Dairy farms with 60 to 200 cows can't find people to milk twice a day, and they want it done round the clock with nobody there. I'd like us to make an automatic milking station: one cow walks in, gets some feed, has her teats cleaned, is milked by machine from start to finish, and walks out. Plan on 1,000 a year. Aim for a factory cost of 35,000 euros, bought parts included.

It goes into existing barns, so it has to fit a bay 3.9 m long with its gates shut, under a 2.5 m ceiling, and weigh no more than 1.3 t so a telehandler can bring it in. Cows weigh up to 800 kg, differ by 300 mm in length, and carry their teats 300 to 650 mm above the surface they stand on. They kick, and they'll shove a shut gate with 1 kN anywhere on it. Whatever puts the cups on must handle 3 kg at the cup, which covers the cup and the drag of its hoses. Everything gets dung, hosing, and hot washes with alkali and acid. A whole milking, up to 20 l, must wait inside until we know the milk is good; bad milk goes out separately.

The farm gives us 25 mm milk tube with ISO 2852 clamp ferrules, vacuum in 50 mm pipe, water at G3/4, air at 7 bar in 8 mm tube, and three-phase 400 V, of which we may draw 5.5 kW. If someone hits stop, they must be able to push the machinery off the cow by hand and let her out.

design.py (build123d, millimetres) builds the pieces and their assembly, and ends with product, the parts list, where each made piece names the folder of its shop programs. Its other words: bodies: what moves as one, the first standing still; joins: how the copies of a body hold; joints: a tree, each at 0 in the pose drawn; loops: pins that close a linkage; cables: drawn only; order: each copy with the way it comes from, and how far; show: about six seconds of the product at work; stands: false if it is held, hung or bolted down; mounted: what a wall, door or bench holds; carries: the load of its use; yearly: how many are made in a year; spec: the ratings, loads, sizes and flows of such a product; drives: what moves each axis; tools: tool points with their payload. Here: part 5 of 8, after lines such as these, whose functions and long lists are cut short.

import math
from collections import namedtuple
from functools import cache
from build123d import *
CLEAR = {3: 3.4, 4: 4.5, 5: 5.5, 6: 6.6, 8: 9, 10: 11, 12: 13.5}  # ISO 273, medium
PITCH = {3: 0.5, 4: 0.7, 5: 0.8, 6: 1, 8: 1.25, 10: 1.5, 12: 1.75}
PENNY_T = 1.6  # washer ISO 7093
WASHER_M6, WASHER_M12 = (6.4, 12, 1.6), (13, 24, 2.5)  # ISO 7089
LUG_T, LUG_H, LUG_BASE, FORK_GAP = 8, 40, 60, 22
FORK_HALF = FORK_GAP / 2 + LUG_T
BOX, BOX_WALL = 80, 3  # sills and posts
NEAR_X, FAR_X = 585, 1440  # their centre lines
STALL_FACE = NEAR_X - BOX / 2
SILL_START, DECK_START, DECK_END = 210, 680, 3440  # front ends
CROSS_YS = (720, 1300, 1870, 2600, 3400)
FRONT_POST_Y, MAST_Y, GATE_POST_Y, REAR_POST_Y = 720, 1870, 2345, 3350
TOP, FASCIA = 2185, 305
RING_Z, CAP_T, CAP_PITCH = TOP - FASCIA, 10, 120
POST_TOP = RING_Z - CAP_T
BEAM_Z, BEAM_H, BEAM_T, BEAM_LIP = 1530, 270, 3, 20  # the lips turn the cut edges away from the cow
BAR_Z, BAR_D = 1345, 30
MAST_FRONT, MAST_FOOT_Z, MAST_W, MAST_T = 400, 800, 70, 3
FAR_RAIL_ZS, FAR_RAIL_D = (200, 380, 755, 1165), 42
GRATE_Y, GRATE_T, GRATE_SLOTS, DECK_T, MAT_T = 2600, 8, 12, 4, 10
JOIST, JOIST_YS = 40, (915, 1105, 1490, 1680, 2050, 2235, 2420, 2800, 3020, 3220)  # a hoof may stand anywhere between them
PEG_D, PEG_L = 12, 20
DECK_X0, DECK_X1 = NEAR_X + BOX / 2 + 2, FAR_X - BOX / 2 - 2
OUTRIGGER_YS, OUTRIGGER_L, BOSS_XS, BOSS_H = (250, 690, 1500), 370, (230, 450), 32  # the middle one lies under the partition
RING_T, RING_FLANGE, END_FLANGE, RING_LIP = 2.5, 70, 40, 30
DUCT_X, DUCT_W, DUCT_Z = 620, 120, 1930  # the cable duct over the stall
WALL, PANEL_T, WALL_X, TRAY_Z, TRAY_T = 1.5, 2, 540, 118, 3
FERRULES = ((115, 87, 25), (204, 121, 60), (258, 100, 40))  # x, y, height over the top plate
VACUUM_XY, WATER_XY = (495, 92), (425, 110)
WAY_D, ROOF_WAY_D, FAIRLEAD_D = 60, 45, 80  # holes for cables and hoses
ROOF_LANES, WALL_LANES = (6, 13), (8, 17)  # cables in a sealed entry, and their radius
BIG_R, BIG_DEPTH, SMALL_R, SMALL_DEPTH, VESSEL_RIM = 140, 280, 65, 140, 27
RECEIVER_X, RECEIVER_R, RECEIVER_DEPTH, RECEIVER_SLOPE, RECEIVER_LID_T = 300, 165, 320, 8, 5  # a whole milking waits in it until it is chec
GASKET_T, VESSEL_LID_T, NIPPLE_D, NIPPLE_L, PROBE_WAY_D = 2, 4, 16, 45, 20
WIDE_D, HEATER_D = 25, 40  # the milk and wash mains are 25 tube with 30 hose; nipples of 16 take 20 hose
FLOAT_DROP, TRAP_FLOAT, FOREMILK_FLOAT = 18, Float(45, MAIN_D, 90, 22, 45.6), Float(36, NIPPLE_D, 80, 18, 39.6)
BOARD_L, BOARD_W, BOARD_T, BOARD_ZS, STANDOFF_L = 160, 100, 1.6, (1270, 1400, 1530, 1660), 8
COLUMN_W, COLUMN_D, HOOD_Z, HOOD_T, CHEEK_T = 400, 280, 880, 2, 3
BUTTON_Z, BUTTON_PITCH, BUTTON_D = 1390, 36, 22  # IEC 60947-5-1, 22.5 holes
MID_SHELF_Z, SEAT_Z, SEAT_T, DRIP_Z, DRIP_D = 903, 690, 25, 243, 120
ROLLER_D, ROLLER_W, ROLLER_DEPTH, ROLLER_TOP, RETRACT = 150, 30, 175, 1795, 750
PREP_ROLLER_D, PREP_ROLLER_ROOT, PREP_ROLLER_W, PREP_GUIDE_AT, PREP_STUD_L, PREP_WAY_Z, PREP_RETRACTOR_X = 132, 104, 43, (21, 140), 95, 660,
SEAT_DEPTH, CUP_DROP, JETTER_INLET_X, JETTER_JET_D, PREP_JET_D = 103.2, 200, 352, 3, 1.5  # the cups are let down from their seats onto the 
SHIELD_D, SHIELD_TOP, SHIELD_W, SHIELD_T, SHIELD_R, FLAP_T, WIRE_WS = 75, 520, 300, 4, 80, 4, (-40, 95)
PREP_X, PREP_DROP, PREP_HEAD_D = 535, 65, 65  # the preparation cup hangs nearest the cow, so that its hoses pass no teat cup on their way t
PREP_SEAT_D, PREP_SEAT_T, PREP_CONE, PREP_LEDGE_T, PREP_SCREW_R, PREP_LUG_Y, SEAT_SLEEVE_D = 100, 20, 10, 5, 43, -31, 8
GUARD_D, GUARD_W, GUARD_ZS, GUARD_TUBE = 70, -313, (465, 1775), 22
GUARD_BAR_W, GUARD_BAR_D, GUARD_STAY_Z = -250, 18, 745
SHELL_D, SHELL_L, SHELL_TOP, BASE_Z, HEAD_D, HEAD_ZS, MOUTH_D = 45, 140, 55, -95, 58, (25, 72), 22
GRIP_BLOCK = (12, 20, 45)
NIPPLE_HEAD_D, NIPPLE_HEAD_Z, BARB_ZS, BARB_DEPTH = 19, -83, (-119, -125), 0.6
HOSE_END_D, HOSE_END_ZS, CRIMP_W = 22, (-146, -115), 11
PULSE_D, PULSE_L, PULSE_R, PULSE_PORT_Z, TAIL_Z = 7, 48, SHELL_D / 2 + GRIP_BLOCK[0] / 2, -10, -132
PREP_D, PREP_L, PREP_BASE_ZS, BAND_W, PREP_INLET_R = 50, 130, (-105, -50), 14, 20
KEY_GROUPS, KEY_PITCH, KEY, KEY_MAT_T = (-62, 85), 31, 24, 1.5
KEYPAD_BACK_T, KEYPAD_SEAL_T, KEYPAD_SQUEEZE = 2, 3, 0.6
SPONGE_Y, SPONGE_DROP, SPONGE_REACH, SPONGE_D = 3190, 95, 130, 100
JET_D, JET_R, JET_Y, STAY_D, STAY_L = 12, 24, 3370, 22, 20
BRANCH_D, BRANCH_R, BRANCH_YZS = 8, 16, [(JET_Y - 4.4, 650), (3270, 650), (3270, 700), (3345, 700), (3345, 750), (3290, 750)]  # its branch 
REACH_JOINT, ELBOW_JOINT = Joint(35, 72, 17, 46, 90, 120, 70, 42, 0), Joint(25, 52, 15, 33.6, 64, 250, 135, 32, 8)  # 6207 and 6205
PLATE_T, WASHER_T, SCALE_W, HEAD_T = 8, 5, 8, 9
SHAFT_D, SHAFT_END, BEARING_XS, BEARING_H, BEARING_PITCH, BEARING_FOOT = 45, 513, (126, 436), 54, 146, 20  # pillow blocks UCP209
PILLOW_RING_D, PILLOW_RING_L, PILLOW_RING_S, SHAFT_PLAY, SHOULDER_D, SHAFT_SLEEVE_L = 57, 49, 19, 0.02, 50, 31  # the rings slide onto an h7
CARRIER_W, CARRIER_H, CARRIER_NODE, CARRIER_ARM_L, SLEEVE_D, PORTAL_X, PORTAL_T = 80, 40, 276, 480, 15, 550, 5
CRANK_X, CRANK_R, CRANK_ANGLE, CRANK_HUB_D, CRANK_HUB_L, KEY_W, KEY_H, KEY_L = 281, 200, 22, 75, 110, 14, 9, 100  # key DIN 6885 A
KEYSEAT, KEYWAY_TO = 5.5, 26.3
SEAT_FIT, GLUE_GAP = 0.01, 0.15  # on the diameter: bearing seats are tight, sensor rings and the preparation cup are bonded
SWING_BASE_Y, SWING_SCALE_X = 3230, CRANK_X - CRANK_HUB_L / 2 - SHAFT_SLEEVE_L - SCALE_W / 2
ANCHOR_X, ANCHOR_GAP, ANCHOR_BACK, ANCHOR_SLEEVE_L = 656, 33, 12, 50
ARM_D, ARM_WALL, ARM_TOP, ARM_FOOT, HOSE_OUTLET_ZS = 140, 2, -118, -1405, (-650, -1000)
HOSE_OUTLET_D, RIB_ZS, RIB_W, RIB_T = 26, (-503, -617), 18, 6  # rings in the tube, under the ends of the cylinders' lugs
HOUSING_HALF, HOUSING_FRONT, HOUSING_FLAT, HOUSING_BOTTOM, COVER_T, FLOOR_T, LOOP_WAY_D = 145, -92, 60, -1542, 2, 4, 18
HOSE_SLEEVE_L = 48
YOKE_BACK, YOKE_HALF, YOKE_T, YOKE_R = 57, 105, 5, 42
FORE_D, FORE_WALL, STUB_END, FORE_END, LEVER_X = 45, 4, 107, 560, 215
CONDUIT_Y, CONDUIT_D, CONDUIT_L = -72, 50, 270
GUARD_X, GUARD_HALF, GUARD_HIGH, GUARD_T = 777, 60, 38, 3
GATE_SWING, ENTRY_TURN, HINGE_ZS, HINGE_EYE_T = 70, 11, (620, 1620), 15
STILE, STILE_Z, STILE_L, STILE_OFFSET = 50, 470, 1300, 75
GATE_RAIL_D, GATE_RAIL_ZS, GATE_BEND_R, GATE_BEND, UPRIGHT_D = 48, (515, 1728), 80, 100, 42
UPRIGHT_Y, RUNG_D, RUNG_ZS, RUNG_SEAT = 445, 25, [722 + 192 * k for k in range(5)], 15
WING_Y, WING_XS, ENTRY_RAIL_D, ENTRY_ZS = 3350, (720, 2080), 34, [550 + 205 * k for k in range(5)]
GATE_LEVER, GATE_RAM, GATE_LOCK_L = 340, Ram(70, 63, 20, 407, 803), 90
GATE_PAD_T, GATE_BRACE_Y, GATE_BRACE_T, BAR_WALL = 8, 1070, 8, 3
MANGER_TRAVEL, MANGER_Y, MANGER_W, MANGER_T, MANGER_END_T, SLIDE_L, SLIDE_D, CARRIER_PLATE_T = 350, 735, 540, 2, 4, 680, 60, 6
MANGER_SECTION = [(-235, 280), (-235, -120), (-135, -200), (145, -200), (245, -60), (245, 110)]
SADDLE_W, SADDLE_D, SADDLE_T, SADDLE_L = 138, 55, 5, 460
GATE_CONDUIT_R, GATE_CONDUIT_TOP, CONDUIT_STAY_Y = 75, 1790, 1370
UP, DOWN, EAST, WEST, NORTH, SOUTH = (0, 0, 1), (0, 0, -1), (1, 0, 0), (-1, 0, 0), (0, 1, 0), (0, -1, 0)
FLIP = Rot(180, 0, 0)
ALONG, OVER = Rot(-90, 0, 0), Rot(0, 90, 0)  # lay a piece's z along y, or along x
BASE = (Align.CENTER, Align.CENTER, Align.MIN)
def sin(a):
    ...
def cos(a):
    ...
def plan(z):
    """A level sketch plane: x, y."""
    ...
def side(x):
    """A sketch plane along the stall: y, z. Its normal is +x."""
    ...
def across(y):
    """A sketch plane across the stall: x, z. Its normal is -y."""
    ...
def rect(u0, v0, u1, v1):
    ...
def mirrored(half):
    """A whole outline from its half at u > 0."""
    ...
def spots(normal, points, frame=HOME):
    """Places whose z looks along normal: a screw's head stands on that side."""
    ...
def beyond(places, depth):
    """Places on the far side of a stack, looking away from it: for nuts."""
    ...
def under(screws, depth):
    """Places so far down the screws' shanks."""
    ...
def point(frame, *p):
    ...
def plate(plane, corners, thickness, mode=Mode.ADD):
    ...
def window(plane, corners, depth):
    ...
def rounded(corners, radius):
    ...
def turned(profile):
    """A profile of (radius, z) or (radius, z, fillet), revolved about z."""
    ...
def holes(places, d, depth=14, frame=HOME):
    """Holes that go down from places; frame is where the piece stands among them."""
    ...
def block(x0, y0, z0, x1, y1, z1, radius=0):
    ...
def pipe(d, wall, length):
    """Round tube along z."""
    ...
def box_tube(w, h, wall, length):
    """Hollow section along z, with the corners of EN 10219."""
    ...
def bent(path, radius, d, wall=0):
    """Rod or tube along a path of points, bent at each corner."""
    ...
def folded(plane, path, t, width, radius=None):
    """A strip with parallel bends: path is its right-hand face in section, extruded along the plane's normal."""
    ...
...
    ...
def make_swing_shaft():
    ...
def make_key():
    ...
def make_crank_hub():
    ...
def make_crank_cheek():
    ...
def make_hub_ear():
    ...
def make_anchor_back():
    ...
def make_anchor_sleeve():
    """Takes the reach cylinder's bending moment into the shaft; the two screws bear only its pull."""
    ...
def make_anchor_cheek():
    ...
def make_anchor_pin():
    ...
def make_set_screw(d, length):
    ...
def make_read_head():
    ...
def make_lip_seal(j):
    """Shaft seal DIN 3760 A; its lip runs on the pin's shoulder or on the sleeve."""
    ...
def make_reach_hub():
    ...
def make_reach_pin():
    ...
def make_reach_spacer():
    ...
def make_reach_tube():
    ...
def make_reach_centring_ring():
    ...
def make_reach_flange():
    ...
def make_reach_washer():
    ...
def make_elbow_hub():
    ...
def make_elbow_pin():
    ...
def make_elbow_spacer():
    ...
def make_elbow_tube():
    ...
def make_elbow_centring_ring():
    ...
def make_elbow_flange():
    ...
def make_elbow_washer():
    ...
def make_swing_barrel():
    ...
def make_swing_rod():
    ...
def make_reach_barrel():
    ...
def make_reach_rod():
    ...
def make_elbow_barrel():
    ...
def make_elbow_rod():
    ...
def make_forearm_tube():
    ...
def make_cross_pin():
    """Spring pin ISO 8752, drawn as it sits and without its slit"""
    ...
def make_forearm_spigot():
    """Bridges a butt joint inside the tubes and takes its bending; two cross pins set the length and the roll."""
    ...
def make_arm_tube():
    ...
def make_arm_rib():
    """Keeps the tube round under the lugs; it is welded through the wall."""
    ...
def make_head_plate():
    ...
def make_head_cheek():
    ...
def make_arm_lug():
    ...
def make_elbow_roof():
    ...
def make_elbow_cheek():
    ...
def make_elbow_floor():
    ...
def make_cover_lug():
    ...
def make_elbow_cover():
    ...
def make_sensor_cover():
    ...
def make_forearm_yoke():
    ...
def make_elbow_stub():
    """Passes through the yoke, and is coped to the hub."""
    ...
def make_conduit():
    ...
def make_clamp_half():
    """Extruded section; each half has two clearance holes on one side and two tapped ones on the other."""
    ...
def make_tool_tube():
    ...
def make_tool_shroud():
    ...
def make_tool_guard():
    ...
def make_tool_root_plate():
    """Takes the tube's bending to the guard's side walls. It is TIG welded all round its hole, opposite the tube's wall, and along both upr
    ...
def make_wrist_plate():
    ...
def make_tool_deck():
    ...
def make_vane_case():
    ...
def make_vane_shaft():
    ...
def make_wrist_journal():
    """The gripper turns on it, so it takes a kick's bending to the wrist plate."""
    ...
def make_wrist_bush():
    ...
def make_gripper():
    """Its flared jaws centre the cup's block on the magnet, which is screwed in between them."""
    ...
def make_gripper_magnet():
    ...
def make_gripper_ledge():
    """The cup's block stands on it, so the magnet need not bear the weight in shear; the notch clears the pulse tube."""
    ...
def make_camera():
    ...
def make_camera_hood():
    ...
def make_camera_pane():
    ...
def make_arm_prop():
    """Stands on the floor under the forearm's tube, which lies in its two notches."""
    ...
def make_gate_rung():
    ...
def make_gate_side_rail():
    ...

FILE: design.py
def make_gate_rail():
    with BuildPart() as p:
        bent(GATE_PATH, GATE_BEND_R, GATE_RAIL_D, 3)
    return p.part


def make_stile():
    with BuildPart() as p:
        box_tube(STILE, STILE, 2, STILE_L)
    return p.part


def make_inner_wing_rail():
    with BuildPart() as p:
        pipe(ENTRY_RAIL_D, BAR_WALL, WING_X - WING_XS[0] - STILE)
    return p.part


def make_outer_wing_rail():
    with BuildPart() as p:
        pipe(ENTRY_RAIL_D, BAR_WALL, WING_XS[1] - WING_X - STILE)
    return p.part


def make_entry_rail():
    with BuildPart() as p:
        leaf_rail(ENTRY_RAIL_D, 2)
    return p.part


def make_entry_top_rail():
    with BuildPart() as p:
        leaf_rail(GATE_RAIL_D, 3)
    return p.part


def make_gate_barrel():
    with BuildPart() as p:
        barrel(GATE_RAM)
        with Locations((0, 0, GATE_RAM.barrel_l - 2)):  # rod lock
            Cylinder(GATE_RAM.outside / 2, GATE_LOCK_L, align=BASE)
            Cylinder(GATE_RAM.rod / 2 + 0.05, GATE_LOCK_L, align=BASE, mode=Mode.SUBTRACT)
    return p.part


def make_gate_pad():
    """Spreads a locked cylinder's pull over the beam's web."""
    half = BEAM_H / 2 - BEAM_LIP - 2
    with BuildPart() as p:
        plate(side(0), rounded(rect(-50, -half, 50, half), 10), GATE_PAD_T)
    return p.part


def make_gate_brace():
    """Ties the side rails to the top and bottom rails at half their span, from outside."""
    low, high = GATE_RAIL_ZS
    with BuildPart() as p:
        plate(across(GATE_BRACE_T), [(0, low), (50, low, 15), (50, high, 15), (0, high)], GATE_BRACE_T)
        for zs, d in ((GATE_RAIL_ZS, GATE_RAIL_D), (RUNG_ZS, RUNG_D)):
            holes(spots(NORTH, [(0, GATE_BRACE_T, z) for z in zs]), d + 0.1)
    return p.part


def make_gate_rod():
    with BuildPart() as p:
        piston_rod(GATE_RAM)
    return p.part


# Gates and manger

def leaf_rail(d, wall):
    pipe(d, wall, LEAF_L + d)
    split(bisect_by=Plane((0, 0, LEAF_L), z_dir=(-sin(ENTRY_TURN), 0, -cos(ENTRY_TURN))))


def upright(rows):
    """Coped to the rails, which run along y; rows are the directions of its rungs."""
    low, high = GATE_RAIL_ZS
    with Locations((0, 0, low + 13)):
        Cylinder(UPRIGHT_D / 2, high - low - 26, align=BASE)
        Cylinder(UPRIGHT_D / 2 - 2, high - low - 26, align=BASE, mode=Mode.SUBTRACT)
    holes(spots(NORTH, [(0, UPRIGHT_D, z) for z in GATE_RAIL_ZS]), GATE_RAIL_D + 0.2, 2 * UPRIGHT_D)
    holes([Rot(0, 0, a) * at for a in rows for at in spots(EAST, [(UPRIGHT_D / 2, 0, z) for z in RUNG_ZS])], RUNG_D + 0.2, UPRIGHT_D / 2 - 5)


def make_corner_upright():
    with BuildPart() as p:
        upright((90, 180))
    return p.part


def make_end_upright():
    with BuildPart() as p:
        upright((GATE_BEND - 180,))
    return p.part


def make_rail_plug():
    """Its ribbed spigot is drawn plain"""
    r = GATE_RAIL_D / 2
    with BuildPart() as p:
        turned([(0, 4), (r, 4, 3), (r, 0), (r - 2.98, 0), (r - 2.98, -12), (r - 6, -12), (r - 6, 0), (0, 0)])
    return p.part


def make_hinge_eye():
    with BuildPart() as p:
        plate(plan(BUSH_FLANGE), [(21, STILE_OFFSET - STILE / 2), (-21, STILE_OFFSET - STILE / 2), (-21, -21, 20), (21, -21, 20)], HINGE_EYE_T)
        holes([Pos(0, 0, FORK_GAP)], 20, FORK_GAP)
    return p.part


def make_hinge_bush():
    with BuildPart() as p:
        turned([(8.05, 0), (15, 0), (15, BUSH_FLANGE), (10.03, BUSH_FLANGE), (10.03, FORK_GAP - 2.5), (9.5, FORK_GAP - 1.5), (8.05, FORK_GAP - 1.5)])
    return p.part


def make_slide_plate():
    with BuildPart() as p:
        block(-SLIDE_L / 2, -118, 0, SLIDE_L / 2, 118, CARRIER_PLATE_T, 10)
        holes(SLIDE_SCREWS, CLEAR[8], frame=SLIDE_PLATE)
        for u in (-140, 140):
            window(plan(0), rounded(rect(u - 115, -55, u + 115, 55), 25), CARRIER_PLATE_T)
    return p.part


def make_manger_slide():
    half = MANGER_TRAVEL / 2 + 100
    with BuildPart() as p:
        block(-SLIDE_L / 2, -60, 0, SLIDE_L / 2, 60, SLIDE_D, 4)
        window(side(-half), mirrored([(35, SLIDE_D - 25), (35, SLIDE_D - 10), (22, SLIDE_D - 10), (22, SLIDE_D)]), 2 * half)
        holes(SLIDE_SCREWS, 8, CARRIER_PLATE_T + 18, MANGER_SLIDE)
    return p.part


def make_manger_carriage():
    with BuildPart() as p:
        plate(side(-100), mirrored([(34.9, -24.9), (34.9, -10.1), (21.9, -10.1), (21.9, 0.1), (60, 0.1), (60, 15)]), 200)
        holes(MANGER_HOLES, 8, 14)
    return p.part


def make_manger_trough():
    with BuildPart() as p:
        folded(side(MANGER_END_T - MANGER_W), MANGER_SECTION, MANGER_T, MANGER_W - 2 * MANGER_END_T, 3 * MANGER_T)
    return p.part


def make_manger_lip():
    """A round edge under the cow's throat."""
    with BuildPart() as p:
        pipe(RUNG_D, 2, MANGER_W - 2 * MANGER_END_T)
    return p.part


def make_manger_end():
    with BuildPart() as p:
        plate(side(-MANGER_END_T), rounded(MANGER_SECTION[:-1], 4) + [(MANGER_SECTION[-1][0], MANGER_SECTION[-1][1] + 12, 14), (-100, MANGER_SECTION[0][1], 40)], MANGER_END_T)
        holes(MANGER_SCREWS, CLEAR[8], frame=MANGER)
    return p.part


def make_manger_saddle():
    """A channel astride the slide. It carries the cow's push from the trough's front and back walls to the carriage's bolts."""
    half = SADDLE_W / 2
    with BuildPart() as p:
        folded(across(SADDLE_L / 2), [(SADDLE_D - SADDLE_T, half), (-SADDLE_T, half), (-SADDLE_T, -half), (SADDLE_D - SADDLE_T, -half)], SADDLE_T, SADDLE_L)
        holes(MANGER_SCREWS, CLEAR[8], frame=SADDLE)
    return p.part


def make_gate_conduit():
    """Keeps the manger's hoses and cable from the cow."""
    with BuildPart() as p:
        bent(GATE_CONDUIT_PATH, GATE_CONDUIT_R, BAR_D, 2)
    return p.part


def make_conduit_stay():
    rails, half = FAR_X - RUNG_D / 2 - GATE_CONDUIT_X, (RUNG_ZS[1] - RUNG_ZS[0]) / 2 + 10
    with BuildPart() as p:
        plate(across(CARRIER_PLATE_T / 2), [(rails, -half), (rails, half), (rails - 14, half, 6), (-28, 14, 14), (-28, -14, 14), (rails - 14, -half, 6)], CARRIER_PLATE_T)
        holes(spots(NORTH, [(0, CARRIER_PLATE_T / 2, 0)]), BAR_D + 0.4)
    return p.part


# Where the copies of each repeated piece stand
AT = {
    "Lug": lugs(SWING_BASE, ELBOW_END) + lugs(*EXIT_HINGES, *ENTRY_HINGES, *GATE_BASES, *GATE_ENDS),

    "Clevis pin": pins(SWING_BASE, SWING_END, REACH_END, ELBOW_BASE, ELBOW_END) + pins(*EXIT_HINGES, *ENTRY_HINGES, *GATE_BASES, *GATE_ENDS),
    "Clip": clips(SWING_BASE, SWING_END, REACH_END, ELBOW_BASE, ELBOW_END) + clips(REACH_BASE, half=ANCHOR_HALF) + clips(*EXIT_HINGES, *ENTRY_HINGES, *GATE_BASES, *GATE_ENDS),
    "Rivet nut M5": CORNER_NUTS + COOLER_PLATE_NUTS + STRIP_NUTS + LID_NUTS + BACK_NUTS + SPONGE_NUTS + ALL_CLIP_SCREWS,
    "Rivet nut M6": DECK_NUTS + CLEAT_NUT + LOCK_NUT + PUMP_NUTS + CATCHES + [at for nuts in SHELF_NUTS for at in nuts] + STAY_NUTS + ROOF_NUTS + DRIP_NUTS + PROP_NUTS,
    "Cross sill": [Pos(NEAR_X + BOX / 2, y, BOX / 2) * OVER for y in CROSS_YS],
    "Joist": [Pos(NEAR_X + BOX / 2, y, BOX - JOIST / 2) * OVER for y in JOIST_YS],
    "Peg": GRATE_PEGS + under(COVER_PEGS, PEG_L),
    "Pipe stay": JET_STAYS,
    "Sill plug": SILL_PLUGS,
    "Outrigger": [Pos(STALL_FACE - OUTRIGGER_L, y, BOX / 2) * OVER for y in OUTRIGGER_YS],
    "Boss": BOSSES,
    "Bearer": BEARERS,
    "Post": POSTS,
    "Post cap": POST_CAPS,
    "Mast cheek": [Pos(STALL_FACE, y, MAST_FOOT_Z) for y in (MAST_Y - MAST_W / 2, MAST_Y + MAST_W / 2 - MAST_T)],
    "Far rail": [Pos(FAR_X, MAST_Y + BOX / 2, z) * ALONG for z in FAR_RAIL_ZS],
    "Anchor tab": ANCHORS,
    "Deck mat": MATS,
    "Penny washer": MAT_WASHERS + SHIELD_WASHERS + FLAP_WASHERS,
    "Mat sleeve": MAT_SLEEVES,
    "Button screw M6x20": MAT_SCREWS,
    "Hopper wall": [HOPPER, HOPPER * Rot(0, 0, 180)],
    "Cap screw M6x20": DISPENSER_SCREWS,
    "Button screw M6x10": TAG_SCREWS + COOLER_SCREWS + LOW_WALL_SCREWS + VACUUM_VALVE_SCREWS + TALL_WALL_SCREWS + DOSING_SCREWS + COMPUTER_SCREWS + RAIL_SCREWS,
    "Bolt M10x16": RING_BOLTS,
    "Bolt M6x10": COLUMN_BOLTS + CLEAT_BOLT + STAY_BOLTS + PROP_BOLTS,
    "Button screw M5x8": CORNER_SCREWS + COOLER_PLATE_SCREWS + STRIP_SCREWS + MAIN_SWITCH_SCREWS + BACK_SCREWS + SWITCH_SCREWS + SPONGE_SCREWS + COVER_SCREWS + SHROUD_SCREWS + ALL_CLIP_SCREWS,
    "Bolt M8x20": BOTTLE_BOLTS + TRAY_BOLTS + PORTAL_BOLTS + SLIDE_SCREWS + MANGER_SCREWS,
    "Nut M8": beyond(BOTTLE_BOLTS, 4 + RING_T) + beyond(PORTAL_BOLTS, PORTAL_T + BEAM_T),
    "Cap screw M6x12": ACCUMULATOR_SCREWS + TANK_SCREWS + PUMP_SCREWS,
    "Cap screw M8x25": MOTOR_SCREWS + ANCHOR_SCREWS,
    "Cap screw M6x16": VALVE_SCREWS + [at for vessel_bolts in VESSEL_BOLTS for at in vessel_bolts] + SEAT_SCREWS,
    "Strip plate": STRIPS,
    "Button screw M5x12": LID_SCREWS,
    "Wall grommet": WALL_WAYS + PARTITION_WAYS + TRAY_WAYS + [SIDE_WAY],
    "Roof entry": BOX_WAYS,
    "Wall entry": WALL_ENTRIES,
    "Mullion": MULLIONS,
    "Low door": LOW_DOORS,
    "Door bush": [at for door in DOOR_BUSHES for at in door],
    "Weld nut": PIVOT_NUTS,
    "Pivot screw": PIVOT_SCREWS,
    "Door catch": CATCHES,
    "Hinge base": LID_HINGES,
    "Hinge leaf": LID_HINGES,
    "Ferrule": [Pos(x, y, TOP + high) for x, y, high in FERRULES],
    "Air fitting": AIR_FITTINGS,
    "Fitting nut": beyond(AIR_FITTINGS, TRAY_T),
    "Trap": SMALL_VESSELS,
    "Trap gasket": [at * Pos(0, 0, WALL) for at in SMALL_VESSELS],
    "Nipple": OUTLETS[2:] + VACUUM_NIPPLES + [at for lid in LID_NIPPLES for at in lid] + JETTER_NIPPLES,
    "Wide nipple": OUTLETS[:2] + [WASH_RETURN],
    "Main nipple": [VACUUM_MAIN, RECEIVER_PORTS[4], *TRAP_PORTS],
    "Washer M6": [at for washers in LID_WASHERS for at in washers],
    "Probe grommet": PROBES,
    "Drain valve": DRAIN_VALVES,
    "Milk meter": METERS,
    "Shut off valve": SHUT_OFFS + [PREP_VALVE],
    "Bus hub": BUS_HUBS,
    "Dosing pump": DOSING_PUMPS,
    "Nut M6": RAIL_NUTS + EARTH_NUTS + END_NUTS + DUCT_NUTS,
    "Roof stud": ROOF_STUDS,
    "Duct stud": DUCT_STUDS,
    "Earth stud": EARTH_STUDS,
    "Din rail": DIN_RAILS,
    "Contactor": CONTACTORS + [HEATER_CONTACTOR],
    "Motor starter": STARTERS,
    "Terminal block": [MAINS_TERMINALS, LOW_TERMINALS, SAFE_TERMINALS, BUS_TERMINALS],
    "IO board": BOARDS,
    "Standoff": BOARD_STANDOFFS + KEY_STANDOFFS,
    "Cap screw M3x6": BOARD_SCREWS + KEY_SCREWS,
    "Column cheek": [COLUMN * Pos(w, 0, 0) for w in (-COLUMN_W / 2, INNER_W)],
    "Cap screw M4x10": SCREEN_SCREWS,
    "Stop button": [BEZEL_BUTTONS[0], KEYPAD_BUTTONS[0]],
    "Push button": BEZEL_BUTTONS[1:] + KEYPAD_BUTTONS[1:],
    "Button nut": BEZEL_NUTS + KEYPAD_NUTS,
    "Retractor": RETRACTORS + [PREP_RETRACTOR],
    "Carriage": CARRIAGES + [PREP_CARRIAGE],
    "Cap screw M5x12": RETRACTOR_SCREWS + PREP_RETRACTOR_SCREWS + REACH_STACK["screws"] + ELBOW_STACK["screws"],
    "Roller pin": ROLLER_PINS + GUIDE_PINS,
    "Hose roller": ROLLERS,
    "Guide lug": GUIDE_LUGS,
    "Guide roller": GUIDE_ROLLERS,
    "Prep pin": PREP_PINS,
    "Prep roller": PREP_ROLLERS,
    "Jetter": JETTERS[:-1],
    "Jetter cap": JETTER_CAPS,
    "Comb grommet": COMB_WAYS,
    "Bolt M6x12": FLAP_BOLTS,
    "Button screw M6x16": SHIELD_SCREWS,
    "Flap sleeve": beyond(FLAP_WASHERS, 0),
    "Shield wire": [COLUMN * Pos(w, 0, 0) for w in WIRE_WS],
    "Spray nozzle": RINSE_NOZZLES + TEAT_NOZZLES,
    "Thin nut M6": beyond(RINSE_NOZZLES, TRAY_T) + beyond(TEAT_NOZZLES, GUARD_T),
    "Cup shell": [at * Pos(0, 0, SHELL_TOP - SHELL_L) for at in CUPS],
    "Cup block": [at * Pos(-SHELL_D / 2, 0, 0) for at in CUPS],
    "Pulse tube": [at * Pos(-PULSE_R, 0, -GRIP_BLOCK[2] / 2 - PULSE_L) for at in CUPS] + [PREP_INLET, *DOSING_PORTS],
    "Milk nipple": CUPS,
    "Hose end": CUPS,
    "Crimp ring": [at * Pos(0, 0, BARB_ZS[0] + 1 - CRIMP_W) for at in CUPS],
    "Cup base": CUPS,
    "Liner": CUPS,
    "Cup foot": CUPS,
    "Prep band": PREP_BANDS,
    "Key mat": [KEYPAD * Pos(u, 0, -WALL) for u in KEY_GROUPS],
    "Keypad spacer": beyond(KEYPAD_SCREWS, WALL),
    "Cap screw M5x50": KEYPAD_SCREWS,
    "Nut M5": RAIL_SIDE_NUTS,
    "Cable gland": KEYPAD_GLANDS,
    "Gland nut": beyond(KEYPAD_GLANDS, KEYPAD_BACK_T),
    "Carrier arm": CARRIER_ARMS,
    "Carrier sleeve": beyond(CARRIER_BOLTS, 0),
    "Bolt M8x50": CARRIER_BOLTS,
    "Pillow block": PILLOWS,
    "Pillow ring": PILLOW_RINGS,
    "Set screw M6x6": RING_SCREWS,
    "Shaft sleeve": SHAFT_SLEEVES,
    "Washer M12": PILLOW_WASHERS,
    "Bolt M12x35": PILLOW_BOLTS,
    "Crank cheek": [CRANK * Pos(x, 0, 0) * OVER for x in (-FORK_HALF, FORK_GAP / 2)],
    "Hub ear": along(CRADLE, -SHOULDER_D / 2 - PLATE_T, SHOULDER_D / 2),
    "Anchor cheek": [REACH_BASE * Pos(0, y, 0) for y in (-ANCHOR_HALF, ANCHOR_GAP)],
    "Read head": READ_HEADS,
    "Cap screw M4x20": HEAD_SCREWS[0],
    "Cap screw M4x14": HEAD_SCREWS[1] + HEAD_SCREWS[2],
    "Reach outer ring": REACH_STACK["bearings"],
    "Reach inner ring": REACH_STACK["bearings"],
    "Reach centring ring": REACH_STACK["rings"],
    "Elbow outer ring": ELBOW_STACK["bearings"],
    "Elbow inner ring": ELBOW_STACK["bearings"],
    "Elbow centring ring": ELBOW_STACK["rings"],
    "Elbow seal": ELBOW_STACK["seals"],
    "Bolt M10x20": REACH_STACK["bolt"] + ELBOW_STACK["bolt"],
    "Head cheek": [ARM * Pos(0, y, 0) for y in (-REACH_JOINT.gap - PLATE_T, REACH_JOINT.gap)],
    "Arm lug": lugs(ARM),
    "Elbow cheek": [ARM * Pos(0, y, 0) for y in (-ELBOW_JOINT.gap - PLATE_T, ELBOW_JOINT.gap)],
    "Arm rib": ARM_RIBS,
    "Loop grommet": LOOP_WAYS[:4],
    "Hose sleeve": under(LOOP_WAYS[:4], HOSE_SLEEVE_L - 2),
    "Outlet grommet": HOSE_OUTLETS + [RAIL_WAY] + CONDUIT_ENDS,
    "Button screw M5x35": SENSOR_COVER_SCREW,
    "Button screw M5x20": VANE_SCREWS,
    "Elbow clamp": CLAMPS[:2],
    "Tool clamp": CLAMPS[2:],
    "Cap screw M6x25": CLAMP_SCREWS + PREP_SEAT_SCREWS,
    "Forearm spigot": SPIGOTS,
    "Cross pin": CROSS_PINS,
    "Tool shroud": SHROUDS,
    "Button screw M4x35": MAGNET_SCREWS,
    "Button screw M4x8": LEDGE_SCREWS,
    "Button screw M4x10": CAMERA_SCREWS + HOOD_SCREWS,
    "Seat sleeve": under(PREP_SEAT_SCREWS, PREP_SEAT_T),
    "Stile": STILES,
    "Stile plug": STILE_PLUGS,
    "Rail plug": RAIL_PLUGS,
    "Gate rail": [Pos(FAR_X, GATE_CORNER_Y, z) for z in GATE_RAIL_ZS],
    "Gate rung": [Pos(END_UPRIGHT_X + RUNG_SEAT, UPRIGHT_Y, z) * OVER for z in RUNG_ZS],
    "Gate side rail": [Pos(FAR_X, UPRIGHT_Y + RUNG_SEAT, z) * ALONG for z in RUNG_ZS],
    "Entry rail": [ENTRY * Pos(0, STILE_FACE, z) * ALONG for z in ENTRY_ZS[:4]],
    "Inner wing rail": [Pos(WING_XS[0] + STILE / 2, WING_Y, z - 10) * OVER for z in ENTRY_ZS],
    "Outer wing rail": [Pos(WING_X + STILE / 2, WING_Y, z - 10) * OVER for z in ENTRY_ZS],
    "Hinge eye": HINGE_EYES,
    "Hinge bush": HINGE_EYES,
    "Gate pad": GATE_PADS,
    "Gate barrel": [places[0] for places in GATE_CYLINDERS],
    "Gate rod": [places[1] for places in GATE_CYLINDERS],
    "Manger end": [MANGER, MANGER * Pos(MANGER_END_T - MANGER_W, 0, 0)],
}


def placed(piece, places):
    return [at * piece for at in places]


if __name__ == "__main__":
    assembly = Compound(children=[
        *placed(make_lug(), AT["Lug"]),  # Lug
        *placed(make_clevis_pin(), AT["Clevis pin"]),  # Clevis pin
        *placed(make_clip(), AT["Clip"]),  # Clip
        *placed(make_rivet_nut(5), AT["Rivet nut M5"]),  # Rivet nut M5
        *placed(make_rivet_nut(6), AT["Rivet nut M6"]),  # Rivet nut M6
        Pos(NEAR_X, SILL_START, BOX / 2) * ALONG * make_near_sill(),  # Near sill-1
        Pos(FAR_X, DECK_START, BOX / 2) * ALONG * make_far_sill(),  # Far sill-1
        *placed(make_cross_sill(), AT["Cross sill"]),  # Cross sill
        *placed(make_joist(), AT["Joist"]),  # Joist
        *placed(make_peg(), AT["Peg"]),  # Peg
        *placed(make_box_plug(BOX, BOX_WALL), AT["Sill plug"]),  # Sill plug
        *placed(make_outrigger(), AT["Outrigger"]),  # Outrigger
        *placed(make_boss(), AT["Boss"]),  # Boss
        *placed(make_bearer(), AT["Bearer"]),  # Bearer
        *placed(make_post(), AT["Post"]),  # Post
        *placed(make_post_cap(), AT["Post cap"]),  # Post cap
        Pos(NEAR_X, MAST_Y, POST_TOP) * make_mast_cap(),  # Mast cap-1
        *placed(make_mast_cheek(), AT["Mast cheek"]),  # Mast cheek

        Pos(STALL_FACE, MAST_Y, MAST_FOOT_Z) * make_mast_face(),  # Mast face-1
        FRONT_BEAM * make_front_beam(),  # Front beam-1
        REAR_BEAM * make_rear_beam(),  # Rear beam-1
        FRONT_RAIL * make_front_rail(),  # Front rail-1
        REAR_RAIL * make_rear_rail(),  # Rear rail-1
        RAIL_DUCT * make_rail_duct(),  # Rail duct-1
        Pos(NEAR_X - 15, FRONT_POST_Y + BOX / 2, BAR_Z) * ALONG * make_front_bar(),  # Front bar-1
        Pos(NEAR_X - 15, MAST_Y + BOX / 2, BAR_Z) * ALONG * make_rear_bar(),  # Rear bar-1
        Pos(NEAR_X + 10, MAST_Y + BOX / 2, BOX + 12.5) * ALONG * make_kerb(),  # Kerb-1
        *placed(make_far_rail(), AT["Far rail"]),  # Far rail
        COLUMN_POST * make_column_post(),  # Column post-1
        *placed(make_anchor_tab(), AT["Anchor tab"]),  # Anchor tab
        Pos(DECK_X0, DECK_START, BOX) * make_deck_plate(),  # Deck plate-1
        *placed(make_deck_mat(), AT["Deck mat"]),  # Deck mat
        *placed(make_ring(6.4, 18, PENNY_T), AT["Penny washer"]),  # Penny washer
        *placed(make_ring(6.4, 10, MAT_T), AT["Mat sleeve"]),  # Mat sleeve
        *placed(make_button_screw(6, 20), AT["Button screw M6x20"]),  # Button screw M6x20
        Pos((DECK_X0 + DECK_X1) / 2, (GRATE_Y + DECK_END) / 2, BOX) * make_dung_grate(),  # Dung grate-1
        Location() * make_tank_shelf(),  # Tank shelf-1
        Location() * make_feed_bridge(),  # Feed bridge-1
        *placed(make_hopper_wall(), AT["Hopper wall"]),  # Hopper wall
        FEED_PIPE * make_feed_pipe(),  # Feed pipe-1
        CHUTE * make_feed_chute(),  # Feed chute-1
        CHUTE * Pos(0, 0, 14) * make_hose_clip(),  # Hose clip-1
        DISPENSER * make_feed_dispenser(),  # Feed dispenser-1
        DISPENSER * AUGER_AT * make_feed_auger(),  # Feed auger-1
        *placed(make_cap_screw(6, 20), AT["Cap screw M6x20"]),  # Cap screw M6x20
        *placed(make_button_screw(6, 10), AT["Button screw M6x10"]),  # Button screw M6x10
        TAG_READER * make_tag_reader(),  # Tag reader-1
        CHANNEL["cross"] * make_cross_member(),  # Cross member-1
        CHANNEL["far rear"] * make_far_rear_fascia(),  # Far rear fascia-1
        CHANNEL["rear"] * make_rear_fascia(),  # Rear fascia-1
        CHANNEL["chamfer"] * make_chamfer_fascia(),  # Chamfer fascia-1
        CHANNEL["nose"] * make_nose_fascia(),  # Nose fascia-1
        CHANNEL["diagonal"] * make_diagonal_member(),  # Diagonal member-1
        CHANNEL["front"] * make_front_fascia(),  # Front fascia-1
        CHANNEL["cabinet"] * make_cabinet_fascia(),  # Cabinet fascia-1
        CHANNEL["end"] * make_end_fascia(),  # End fascia-1
        CHANNEL["far front"] * make_far_front_fascia(),  # Far front fascia-1
        Pos(DUCT_X, 0, DUCT_Z) * make_cable_duct(),  # Cable duct-1
        Location() * make_rear_shelf(),  # Rear shelf-1
        Location() * make_front_shelf(),  # Front shelf-1
        *placed(make_bolt(10, 16), AT["Bolt M10x16"]),  # Bolt M10x16
        *placed(make_bolt(6, 10), AT["Bolt M6x10"]),  # Bolt M6x10
        CORNER_PLATE * make_corner_plate(),  # Corner plate-1
        COOLER_PLATE * make_cooler_plate(),  # Cooler plate-1
        *placed(make_button_screw(5, 8), AT["Button screw M5x8"]),  # Button screw M5x8
        COOLER * make_oil_cooler(),  # Oil cooler-1
        BOTTLE_FOOT * make_bottle_bracket(),  # Bottle bracket-1
        *placed(make_bolt(8, 20), AT["Bolt M8x20"]),  # Bolt M8x20
        *placed(make_nut(8), AT["Nut M8"]),  # Nut M8
        ACCUMULATOR * make_accumulator(),  # Accumulator-1
        *placed(make_cap_screw(6, 12), AT["Cap screw M6x12"]),  # Cap screw M6x12
        OIL_TANK * make_oil_tank(),  # Oil tank-1
        *placed(make_cap_screw(8, 25), AT["Cap screw M8x25"]),  # Cap screw M8x25
        PUMP_MOTOR * make_pump_motor(),  # Pump motor-1
        VALVE_BLOCK * make_valve_block(),  # Valve block-1
        *placed(make_cap_screw(6, 16), AT["Cap screw M6x16"]),  # Cap screw M6x16
        Location() * make_base_tray(),  # Base tray-1
        CORNER_POST * make_corner_post(),  # Corner post-1
        *placed(make_strip_plate(), AT["Strip plate"]),  # Strip plate
        HINGE_RAIL * make_hinge_rail(),  # Hinge rail-1
        *placed(make_button_screw(5, 12), AT["Button screw M5x12"]),  # Button screw M5x12
        Location() * make_end_panel(),  # End panel-1
        Location() * make_tall_wall(),  # Tall wall-1
        Location() * make_partition(),  # Partition-1
        Location() * make_top_plate(),  # Top plate-1
        *placed(make_grommet(WAY_D), AT["Wall grommet"]),  # Wall grommet
        COLUMN_WAY * make_grommet(ROOF_WAY_D),  # Roof grommet-1
        *placed(make_cable_entry(ROOF_WAY_D, ROOF_LANES), AT["Roof entry"]),  # Roof entry
        *placed(make_cable_entry(WAY_D, WALL_LANES), AT["Wall entry"]),  # Wall entry
        Location() * make_fascia_cleat(),  # Fascia cleat-1
        Location() * make_low_wall(),  # Low wall-1
        Location() * make_low_side(),  # Low side-1
        LEG_WAY * make_fairlead(),  # Fairlead-1
        Location() * make_retractor_stay(),  # Retractor stay-1
        *placed(make_mullion(), AT["Mullion"]),  # Mullion
        FRONT * make_top_rail(),  # Top rail-1
        BLUE_DOOR * make_blue_door(),  # Blue door-1
        *placed(make_low_door(), AT["Low door"]),  # Low door
        *placed(make_door_bush(), AT["Door bush"]),  # Door bush
        *placed(make_weld_nut(), AT["Weld nut"]),  # Weld nut
        *placed(make_pivot_screw(), AT["Pivot screw"]),  # Pivot screw
        *placed(make_door_catch(), AT["Door catch"]),  # Door catch
        FRONT * make_lid(),  # Lid-1
        *placed(make_hinge_base(), AT["Hinge base"]),  # Hinge base
        *placed(make_hinge_leaf(), AT["Hinge leaf"]),  # Hinge leaf
        *placed(make_ferrule(), AT["Ferrule"]),  # Ferrule
        VACUUM_END * make_vacuum_stub(),  # Vacuum stub-1
        VACUUM_END * make_vacuum_cap(),  # Vacuum cap-1
        Pos(*VACUUM_XY, TOP + 2) * make_ring(48.5, 58, 65),  # Vacuum sleeve-1
        WATER_VALVE * make_water_valve(),  # Water valve-1
        *placed(make_air_fitting(), AT["Air fitting"]),  # Air fitting
        *placed(make_thin_nut(12, 17, 5), AT["Fitting nut"]),  # Fitting nut
        beyond([WATER_VALVE], TRAY_T)[0] * make_thin_nut(20, 27, 7),  # Valve nut-1
        BIG_VESSELS[0] * make_receiver(),  # Receiver-1
        BIG_VESSELS[1] * make_wash_vessel(),  # Wash vessel-1
        BIG_VESSELS[0] * Pos(0, 0, WALL) * make_receiver_gasket(),  # Receiver gasket-1
        BIG_VESSELS[1] * Pos(0, 0, WALL) * make_wash_gasket(),  # Wash gasket-1
        BIG_VESSELS[0] * LID_LEVEL * make_receiver_lid(),  # Receiver lid-1
        BIG_VESSELS[1] * LID_LEVEL * make_wash_lid(),  # Wash lid-1
        HEATER * make_wash_heater(),  # Wash heater-1
        HEATER_PORT * FLIP * make_thin_nut(HEATER_D, 50, 8),  # Heater nut-1
        *placed(make_trap(), AT["Trap"]),  # Trap
        *placed(make_trap_gasket(), AT["Trap gasket"]),  # Trap gasket
        SMALL_VESSELS[1] * LID_LEVEL * make_trap_lid(),  # Trap lid-1
        SMALL_VESSELS[0] * LID_LEVEL * make_foremilk_lid(),  # Foremilk lid-1
        *placed(make_nipple(), AT["Nipple"]),  # Nipple
        *placed(make_wide_nipple(), AT["Wide nipple"]),  # Wide nipple
        *placed(make_main_nipple(), AT["Main nipple"]),  # Main nipple
        FLOAT_VALVES[0] * make_float_cage(TRAP_FLOAT),  # Float cage-1
        FLOATS[0] * make_float_ball(TRAP_FLOAT),  # Float ball-1
        FLOAT_VALVES[1] * make_float_cage(FOREMILK_FLOAT),  # Foremilk cage-1
        FLOATS[1] * make_float_ball(FOREMILK_FLOAT),  # Foremilk ball-1
        FOREMILK_PORTS[1] * make_inlet_bend(),  # Inlet bend-1
        SPRAY_PORT * make_spray_ball(),  # Spray ball-1
        *placed(make_ring(*WASHER_M6), AT["Washer M6"]),  # Washer M6
        *placed(make_grommet(PROBE_WAY_D), AT["Probe grommet"]),  # Probe grommet
        PROBES[0] * make_level_probe(RECEIVER_DEPTH),  # Level probe-1
        PROBES[1] * make_level_probe(BIG_DEPTH),  # Wash probe-1
        *placed(make_drain_valve(), AT["Drain valve"]),  # Drain valve
        Location() * make_milk_shelf(),  # Milk shelf-1
        Location() * make_wash_shelf(),  # Wash shelf-1
        *placed(make_milk_meter(), AT["Milk meter"]),  # Milk meter
        *placed(make_shut_off_valve(), AT["Shut off valve"]),  # Shut off valve
        *placed(make_bus_hub(), AT["Bus hub"]),  # Bus hub
        PULSATOR * make_pulsator(),  # Pulsator-1
        MILK_PUMP * make_milk_pump(),  # Milk pump-1
        WASH_PUMP * make_wash_pump(),  # Wash pump-1
        WASH_VALVE * make_wash_valve(),  # Wash valve-1
        SPRAY_VALVE * make_spray_valve(),  # Spray valve-1
        VACUUM_VALVE * make_vacuum_valve(),  # Vacuum valve-1
        WATER_BLOCK * make_water_block(),  # Water block-1
        ANALYSER * make_analyser(),  # Analyser-1
        VALVE_ISLAND * make_valve_island(),  # Valve island-1
        DIVERTER * make_diverter(),  # Diverter-1
        FILTER * make_milk_filter(),  # Milk filter-1
        *placed(make_dosing_pump(), AT["Dosing pump"]),  # Dosing pump
        SPRAY_PUMP * make_spray_pump(),  # Spray pump-1
        *placed(make_nut(6), AT["Nut M6"]),  # Nut M6
        *placed(make_stud(), AT["Earth stud"]),  # Earth stud
        *placed(make_stud(), AT["Roof stud"]),  # Roof stud
        *placed(make_stud(), AT["Duct stud"]),  # Duct stud
        Location() * make_box_shell(),  # Box shell-1
        Pos(0, 0, TRAY_Z) * make_box_floor(),  # Box floor-1
        Pos(0, 0, RING_Z - TRAY_T) * make_box_roof(),  # Box roof-1
        Location() * make_box_frame(),  # Box frame-1
        LOCK_BAR_AT * make_lock_bar(),  # Lock bar-1
        Location() * make_box_seal(),  # Box seal-1
        COVER_LOCK * make_cover_lock(),  # Cover lock-1
        Location() * make_box_cover(),  # Box cover-1
        COVER_RIB_AT * make_cover_rib(),  # Cover rib-1
        *placed(make_din_rail(), AT["Din rail"]),  # Din rail
        MAIN_SWITCH * make_main_switch(),  # Main switch-1
        *placed(make_rail_unit(45, 78, 90), AT["Contactor"]),  # Contactor
        BREAKER * make_rail_unit(45, 90, 80),  # Motor breaker-1
        *placed(make_rail_unit(45, 110, 100), AT["Motor starter"]),  # Motor starter
        FEED_RELAY * make_rail_unit(23, 100, 115),  # Feed relay-1
        *placed(make_rail_unit(90, 60, 50), AT["Terminal block"]),  # Terminal block
        SUPPLY * make_rail_unit(80, 125, 125),  # Power supply-1
        SAFETY_RELAY * make_rail_unit(23, 100, 115),  # Safety relay-1
        NETWORK_SWITCH * make_rail_unit(32, 100, 80),  # Network switch-1
        COMPUTER * make_computer(),  # Computer-1
        *placed(make_io_board(), AT["IO board"]),  # IO board
        *placed(make_ring(3, 4.2, STANDOFF_L), AT["Standoff"]),  # Standoff
        *placed(make_cap_screw(3, 6), AT["Cap screw M3x6"]),  # Cap screw M3x6
        COLUMN * make_column_hood(),  # Column hood-1
        *placed(make_column_cheek(), AT["Column cheek"]),  # Column cheek
        COLUMN * make_column_apron(),  # Column apron-1
        COLUMN * Pos(0, 0, MID_SHELF_Z) * make_mid_shelf(),  # Mid shelf-1
        COLUMN * Pos(0, 0, RING_Z) * make_column_roof(),  # Column roof-1
        COLUMN * make_column_back(),  # Column back-1
        COLUMN * make_screen_bracket(),  # Screen bracket-1
        SCREEN * make_screen(),  # Screen-1
        *placed(make_cap_screw(4, 10), AT["Cap screw M4x10"]),  # Cap screw M4x10
        COLUMN * make_bezel(),  # Bezel-1
        BEZEL_BUTTONS[1] * Pos(0, 0, -1) * make_button_plate(),  # Button plate-1
        *placed(make_stop_button(), AT["Stop button"]),  # Stop button
        *placed(make_push_button(), AT["Push button"]),  # Push button
        KEYPAD_BLANK * make_blanking_plug(),  # Blanking plug-1
        *placed(make_ring(BUTTON_D, 29, 6), AT["Button nut"]),  # Button nut
        *placed(make_retractor(), AT["Retractor"]),  # Retractor
        *placed(make_carriage(), AT["Carriage"]),  # Carriage
        *placed(make_cap_screw(5, 12), AT["Cap screw M5x12"]),  # Cap screw M5x12
        *placed(make_roller_pin(ROLLER_W), AT["Roller pin"]),  # Roller pin
        *placed(make_hose_roller(), AT["Hose roller"]),  # Hose roller
        COMB * make_hose_comb(),  # Hose comb-1
        *placed(make_comb_grommet(), AT["Comb grommet"]),  # Comb grommet
        *placed(make_guide_lug(), AT["Guide lug"]),  # Guide lug
        *placed(make_guide_roller(), AT["Guide roller"]),  # Guide roller
        COLUMN * make_seat_shelf(),  # Seat shelf-1
        SEAT_BAR * make_seat_bar(),  # Seat bar-1
        *placed(make_bolt(6, 12), AT["Bolt M6x12"]),  # Bolt M6x12
        COLUMN * make_drip_tray(),  # Drip tray-1
        *placed(make_jetter(HEAD_D, 42, JETTER_JET_D), AT["Jetter"]),  # Jetter
        JETTERS[-1] * make_jetter(PREP_HEAD_D, 20, PREP_JET_D),  # Prep jetter-1
        JETTER_PIPE * make_jetter_pipe(),  # Jetter pipe-1
        *placed(make_jetter_cap(), AT["Jetter cap"]),  # Jetter cap
        COLUMN * make_splash_shield(),  # Splash shield-1
        *placed(make_button_screw(6, 16), AT["Button screw M6x16"]),  # Button screw M6x16
        COLUMN * make_splash_flap(),  # Splash flap-1
        *placed(make_ring(6.2, 8, FLAP_T), AT["Flap sleeve"]),  # Flap sleeve
        *placed(make_shield_wire(), AT["Shield wire"]),  # Shield wire
        PREP_STUD * make_prep_stud(),  # Prep stud-1
        *placed(make_roller_pin(PREP_ROLLER_W), AT["Prep pin"]),  # Prep pin
        *placed(make_prep_roller(), AT["Prep roller"]),  # Prep roller
        COLUMN * make_guard_loop(),  # Guard loop-1
        COLUMN * Pos(GUARD_BAR_W, GUARD_D, GUARD_ZS[0] + GUARD_TUBE / 2) * make_guard_bar(),  # Guard bar-1
        COLUMN * Pos(GUARD_BAR_W + GUARD_BAR_D / 2, GUARD_D, GUARD_STAY_Z) * OVER * make_guard_stay(),  # Guard stay-1
        GUARD_SWITCH * make_guard_switch(),  # Guard switch-1
        PREP_RUN * make_prep_lug(),  # Prep lug-1
        PREP_RUN * make_prep_ledge(),  # Prep ledge-1
        PREP_RUN * make_prep_seat(),  # Prep seat-1
        *placed(make_ring(6.2, SEAT_SLEEVE_D + 0.08, PREP_SEAT_T), AT["Seat sleeve"]),  # Seat sleeve
        *placed(make_spray_nozzle(), AT["Spray nozzle"]),  # Spray nozzle
        *placed(make_thin_nut(6, 10, 3), AT["Thin nut M6"]),  # Thin nut M6
        *placed(make_cup_shell(), AT["Cup shell"]),  # Cup shell
        *placed(make_cup_block(), AT["Cup block"]),  # Cup block
        *placed(make_pulse_tube(), AT["Pulse tube"]),  # Pulse tube
        *placed(make_cup_base(), AT["Cup base"]),  # Cup base
        *placed(make_liner(), AT["Liner"]),  # Liner
        *placed(make_milk_nipple(), AT["Milk nipple"]),  # Milk nipple
        *placed(make_hose_end(), AT["Hose end"]),  # Hose end
        *placed(make_ring(HOSE_END_D - 0.6, HOSE_END_D + 0.6, CRIMP_W), AT["Crimp ring"]),  # Crimp ring
        *placed(make_cup_foot(), AT["Cup foot"]),  # Cup foot
        PREP_CUP * make_prep_head(),  # Prep head-1
        PREP_CUP * Pos(0, 0, SHELL_TOP - PREP_L) * make_prep_shell(),  # Prep shell-1
        PREP_CUP * Pos(0, 0, SHELL_TOP) * make_prep_sleeve(),  # Prep sleeve-1
        PREP_CUP * make_prep_base(),  # Prep base-1
        *placed(make_prep_band(), AT["Prep band"]),  # Prep band
        PREP_CUP * Pos(-PREP_D / 2 - 2, 0, 0) * make_prep_block(),  # Prep block-1
        KEYPAD * make_keypad_box(),  # Keypad box-1
        KEYPAD_BACK * make_keypad_back(),  # Keypad back-1
        KEYPAD_BACK * Pos(0, 0, KEYPAD_BACK_T) * make_keypad_seal(),  # Keypad seal-1
        *placed(make_cable_gland(), AT["Cable gland"]),  # Cable gland
        *placed(make_thin_nut(12, 15, 4), AT["Gland nut"]),  # Gland nut
        KEYPAD * make_keypad_face(),  # Keypad face-1
        *placed(make_key_mat(), AT["Key mat"]),  # Key mat
        KEY_BOARD * make_key_board(),  # Key board-1
        *placed(make_keypad_spacer(), AT["Keypad spacer"]),  # Keypad spacer
        *placed(make_cap_screw(5, 50), AT["Cap screw M5x50"]),  # Cap screw M5x50
        *placed(make_nut(5), AT["Nut M5"]),  # Nut M5
        *placed(make_pipe_stay(), AT["Pipe stay"]),  # Pipe stay
        Location() * make_jet_pipe(),  # Jet pipe-1
        JET_NOZZLE * make_jet_nozzle(JET_D),  # Jet nozzle-1
        Location() * make_sponge_pipe(),  # Sponge pipe-1
        SPONGE_NOZZLE * make_jet_nozzle(BRANCH_D),  # Sponge nozzle-1
        SPONGE_ARM * make_sponge_arm(),  # Sponge arm-1
        SPONGE_ARM * spots(WEST, [(70 - SPONGE_REACH, 0, 1.5 - SPONGE_DROP)])[0] * make_sponge(),  # Sponge-1
        CRADLE * make_bearing_plate(),  # Bearing plate-1
        CRADLE * Pos(CARRIER_NODE - 45, 0, CARRIER_Z + CARRIER_H / 2) * OVER * make_carrier_stem(),  # Carrier stem-1
        *placed(make_carrier_arm(), AT["Carrier arm"]),  # Carrier arm
        PORTAL * make_portal(),  # Portal-1
        *placed(make_carrier_sleeve(), AT["Carrier sleeve"]),  # Carrier sleeve
        *placed(make_bolt(8, 50), AT["Bolt M8x50"]),  # Bolt M8x50
        *placed(make_pillow_block(), AT["Pillow block"]),  # Pillow block
        *placed(make_pillow_ring(), AT["Pillow ring"]),  # Pillow ring
        *placed(make_set_screw(6, 6), AT["Set screw M6x6"]),  # Set screw M6x6
        *placed(make_shaft_sleeve(), AT["Shaft sleeve"]),  # Shaft sleeve
        *placed(make_ring(*WASHER_M12), AT["Washer M12"]),  # Washer M12
        *placed(make_bolt(12, 35), AT["Bolt M12x35"]),  # Bolt M12x35
        CRADLE * OVER * make_swing_shaft(),  # Swing shaft-1
        CRADLE * Pos(CRANK_X, 0, SHAFT_D / 2 - KEYSEAT) * make_key(),  # Key-1
        CRANK_HUB * make_crank_hub(),  # Crank hub-1
        *placed(make_crank_cheek(), AT["Crank cheek"]),  # Crank cheek
        CRANK_SET_SCREW[0] * make_set_screw(8, 16),  # Set screw M8x16-1

        *placed(make_hub_ear(), AT["Hub ear"]),  # Hub ear
        CRADLE * make_anchor_back(),  # Anchor back-1
        CRADLE * Pos(SHAFT_END - ANCHOR_SLEEVE_L, 0, 0) * OVER * make_anchor_sleeve(),  # Anchor sleeve-1
        *placed(make_anchor_cheek(), AT["Anchor cheek"]),  # Anchor cheek
        pins(REACH_BASE, half=ANCHOR_HALF)[0] * make_anchor_pin(),  # Anchor pin-1
        CRADLE * Pos(SWING_SCALE_X - SCALE_W / 2, 0, 0) * OVER * make_ring(SHAFT_D + GLUE_GAP, 2 * (BEARING_H - HEAD_T - 1), SCALE_W),  # Swing scale-1
        REACH_STACK["scale"] * make_ring(REACH_JOINT.hub_d + GLUE_GAP, REACH_JOINT.hub_d + 14, SCALE_W),  # Reach scale-1
        ELBOW_STACK["scale"] * make_ring(ELBOW_JOINT.hub_d + GLUE_GAP, ELBOW_JOINT.hub_d + 14, SCALE_W),  # Elbow scale-1
        *placed(make_read_head(), AT["Read head"]),  # Read head
        *placed(make_cap_screw(4, 20), AT["Cap screw M4x20"]),  # Cap screw M4x20
        *placed(make_cap_screw(4, 14), AT["Cap screw M4x14"]),  # Cap screw M4x14
        CRADLE * ALONG * make_reach_hub(),  # Reach hub-1
        *placed(make_ring(REACH_JOINT.inner, REACH_JOINT.outside, REACH_JOINT.width), AT["Reach outer ring"]),  # Reach outer ring
        *placed(make_ring(REACH_JOINT.bore, REACH_JOINT.inner, REACH_JOINT.width), AT["Reach inner ring"]),  # Reach inner ring
        REACH_STACK["tube"] * make_reach_tube(),  # Reach tube-1
        *placed(make_reach_centring_ring(), AT["Reach centring ring"]),  # Reach centring ring
        REACH_STACK["spacer"] * make_reach_spacer(),  # Reach spacer-1
        REACH_STACK["pin"] * make_reach_pin(),  # Reach pin-1
        REACH_STACK["flange"] * make_reach_flange(),  # Reach flange-1
        REACH_STACK["washer"] * make_reach_washer(),  # Reach washer-1
        FORE * ALONG * make_elbow_hub(),  # Elbow hub-1
        *placed(make_ring(ELBOW_JOINT.inner, ELBOW_JOINT.outside, ELBOW_JOINT.width), AT["Elbow outer ring"]),  # Elbow outer ring
        *placed(make_ring(ELBOW_JOINT.bore, ELBOW_JOINT.inner, ELBOW_JOINT.width), AT["Elbow inner ring"]),  # Elbow inner ring
        ELBOW_STACK["tube"] * make_elbow_tube(),  # Elbow tube-1
        *placed(make_elbow_centring_ring(), AT["Elbow centring ring"]),  # Elbow centring ring
        *placed(make_lip_seal(ELBOW_JOINT), AT["Elbow seal"]),  # Elbow seal
        ELBOW_STACK["spacer"] * make_elbow_spacer(),  # Elbow spacer-1
        ELBOW_STACK["pin"] * make_elbow_pin(),  # Elbow pin-1
        ELBOW_STACK["flange"] * make_elbow_flange(),  # Elbow flange-1
        ELBOW_STACK["washer"] * make_elbow_washer(),  # Elbow washer-1
        *placed(make_bolt(10, 20), AT["Bolt M10x20"]),  # Bolt M10x20
        ARM * Pos(0, 0, ARM_FOOT) * make_arm_tube(),  # Arm tube-1
        *placed(make_arm_rib(), AT["Arm rib"]),  # Arm rib
        ARM * make_head_plate(),  # Head plate-1
        *placed(make_head_cheek(), AT["Head cheek"]),  # Head cheek
        *placed(make_arm_lug(), AT["Arm lug"]),  # Arm lug
        ARM * make_elbow_roof(),  # Elbow roof-1
        *placed(make_elbow_cheek(), AT["Elbow cheek"]),  # Elbow cheek
        ARM * make_elbow_floor(),  # Elbow floor-1
        ARM * make_cover_lug(),  # Cover lug-1
        *placed(make_grommet(LOOP_WAY_D), AT["Loop grommet"]),  # Loop grommet
        *placed(make_ring(10.2, LOOP_WAY_D - 3.6, HOSE_SLEEVE_L), AT["Hose sleeve"]),  # Hose sleeve
        *placed(make_grommet(HOSE_OUTLET_D), AT["Outlet grommet"]),  # Outlet grommet
        ARM * make_elbow_cover(),  # Elbow cover-1
        SENSOR_COVER * make_sensor_cover(),  # Sensor cover-1
        *placed(make_button_screw(5, 35), AT["Button screw M5x35"]),  # Button screw M5x35
        *placed(make_button_screw(5, 20), AT["Button screw M5x20"]),  # Button screw M5x20
        FORE * make_forearm_yoke(),  # Forearm yoke-1
        FORE * OVER * make_elbow_stub(),  # Elbow stub-1
        FORE * Pos(YOKE_BACK, CONDUIT_Y, 0) * OVER * make_conduit(),  # Conduit-1
        FORE * Pos(STUB_END + 1, 0, 0) * OVER * make_forearm_tube(),  # Forearm tube-1
        *placed(make_forearm_spigot(), AT["Forearm spigot"]),  # Forearm spigot
        *placed(make_cross_pin(), AT["Cross pin"]),  # Cross pin
        *placed(make_clamp_half(), AT["Elbow clamp"]),  # Elbow clamp
        *placed(make_clamp_half(), AT["Tool clamp"]),  # Tool clamp
        *placed(make_cap_screw(6, 25), AT["Cap screw M6x25"]),  # Cap screw M6x25
        FORE * Pos(FORE_END + 1, 0, 0) * OVER * make_tool_tube(),  # Tool tube-1
        *placed(make_tool_shroud(), AT["Tool shroud"]),  # Tool shroud
        FORE * make_tool_guard(),  # Tool guard-1
        FORE * make_tool_root_plate(),  # Tool root plate-1
        WRIST * make_wrist_plate(),  # Wrist plate-1
        FORE * make_tool_deck(),  # Tool deck-1
        VANE * make_vane_case(),  # Vane case-1
        VANE * make_vane_shaft(),  # Vane shaft-1
        JOURNAL * make_wrist_journal(),  # Wrist journal-1
        WRIST_BUSH * make_wrist_bush(),  # Wrist bush-1
        FORE * make_gripper(),  # Gripper-1
        GRIPPER_SET_SCREW[0] * make_set_screw(6, 12),  # Set screw M6x12-1
        MAGNET * make_gripper_magnet(),  # Gripper magnet-1
        *placed(make_button_screw(4, 35), AT["Button screw M4x35"]),  # Button screw M4x35
        MAGNET * make_gripper_ledge(),  # Gripper ledge-1
        *placed(make_button_screw(4, 8), AT["Button screw M4x8"]),  # Button screw M4x8
        CAMERA * make_camera(),  # Camera-1
        CAMERA_HOOD * make_camera_hood(),  # Camera hood-1
        PANE * make_camera_pane(),  # Camera pane-1
        *placed(make_button_screw(4, 10), AT["Button screw M4x10"]),  # Button screw M4x10
        ARM_PROP * make_arm_prop(),  # Arm prop-1
        SWING_CYLINDER[0] * make_swing_barrel(),  # Swing barrel-1
        SWING_CYLINDER[1] * make_swing_rod(),  # Swing rod-1
        REACH_CYLINDER[0] * make_reach_barrel(),  # Reach barrel-1
        REACH_CYLINDER[1] * make_reach_rod(),  # Reach rod-1
        ELBOW_CYLINDER[0] * make_elbow_barrel(),  # Elbow barrel-1
        ELBOW_CYLINDER[1] * make_elbow_rod(),  # Elbow rod-1
        *placed(make_stile(), AT["Stile"]),  # Stile
        *placed(make_box_plug(STILE, 2), AT["Stile plug"]),  # Stile plug
        *placed(make_rail_plug(), AT["Rail plug"]),  # Rail plug
        *placed(make_gate_rail(), AT["Gate rail"]),  # Gate rail
        CORNER_UPRIGHT * make_corner_upright(),  # Corner upright-1
        END_UPRIGHT * make_end_upright(),  # End upright-1
        *placed(make_gate_rung(), AT["Gate rung"]),  # Gate rung
        *placed(make_gate_side_rail(), AT["Gate side rail"]),  # Gate side rail
        Pos(FAR_X, GATE_BRACE_Y, 0) * make_gate_brace(),  # Gate brace-1
        *placed(make_entry_rail(), AT["Entry rail"]),  # Entry rail
        ENTRY * Pos(0, STILE_FACE, GATE_RAIL_ZS[1]) * ALONG * make_entry_top_rail(),  # Entry top rail-1
        *placed(make_inner_wing_rail(), AT["Inner wing rail"]),  # Inner wing rail
        *placed(make_outer_wing_rail(), AT["Outer wing rail"]),  # Outer wing rail
        *placed(make_hinge_eye(), AT["Hinge eye"]),  # Hinge eye
        *placed(make_hinge_bush(), AT["Hinge bush"]),  # Hinge bush
        *placed(make_gate_pad(), AT["Gate pad"]),  # Gate pad
        *placed(make_gate_barrel(), AT["Gate barrel"]),  # Gate barrel
        *placed(make_gate_rod(), AT["Gate rod"]),  # Gate rod
        SLIDE_PLATE * make_slide_plate(),  # Slide plate-1
        Location() * make_gate_conduit(),  # Gate conduit-1
        CONDUIT_STAY * make_conduit_stay(),  # Conduit stay-1
        MANGER_SLIDE * make_manger_slide(),  # Manger slide-1
        MANGER_CARRIAGE * make_manger_carriage(),  # Manger carriage-1
        MANGER * make_manger_trough(),  # Manger trough-1
        MANGER_LIP * make_manger_lip(),  # Manger lip-1
        *placed(make_manger_end(), AT["Manger end"]),  # Manger end
        SADDLE * make_manger_saddle(),  # Manger saddle-1
    ])


# The product

STAINLESS, ACID_PROOF, PIN_STEEL, STEEL, ACETAL = "stainless steel 304", "stainless steel 316", "stainless steel 420", "mild steel S235", "acetal (POM)"
BRUSHED, BLUE, BLACK, GREY = "stainless steel", "#1747ab paint", "black plastic", "#8d9094 plastic"


def made(folder, material=STAINLESS, finish=BRUSHED, **more):
    return {"folder": folder, "material": material, "finish": finish, **more}


def bought(name, grams, finish=BRUSHED, material=STAINLESS, **more):
    return {"bought": name, "grams": grams, "finish": finish, "material": material, **more}


def standard(name):
    return {"bought": name, "finish": BRUSHED}


def grommet(hole):
    return bought(f"push-in rubber grommet {hole}", round(hole / 6), "black rubber", "rubber EPDM")


def tapped(places, d, depth, pitch=None, male=False):
    return [{"male": male, "d": d, "pitch": pitch or PITCH[d], "from": at.position, "to": point(at, 0, 0, -depth)} for at in places]
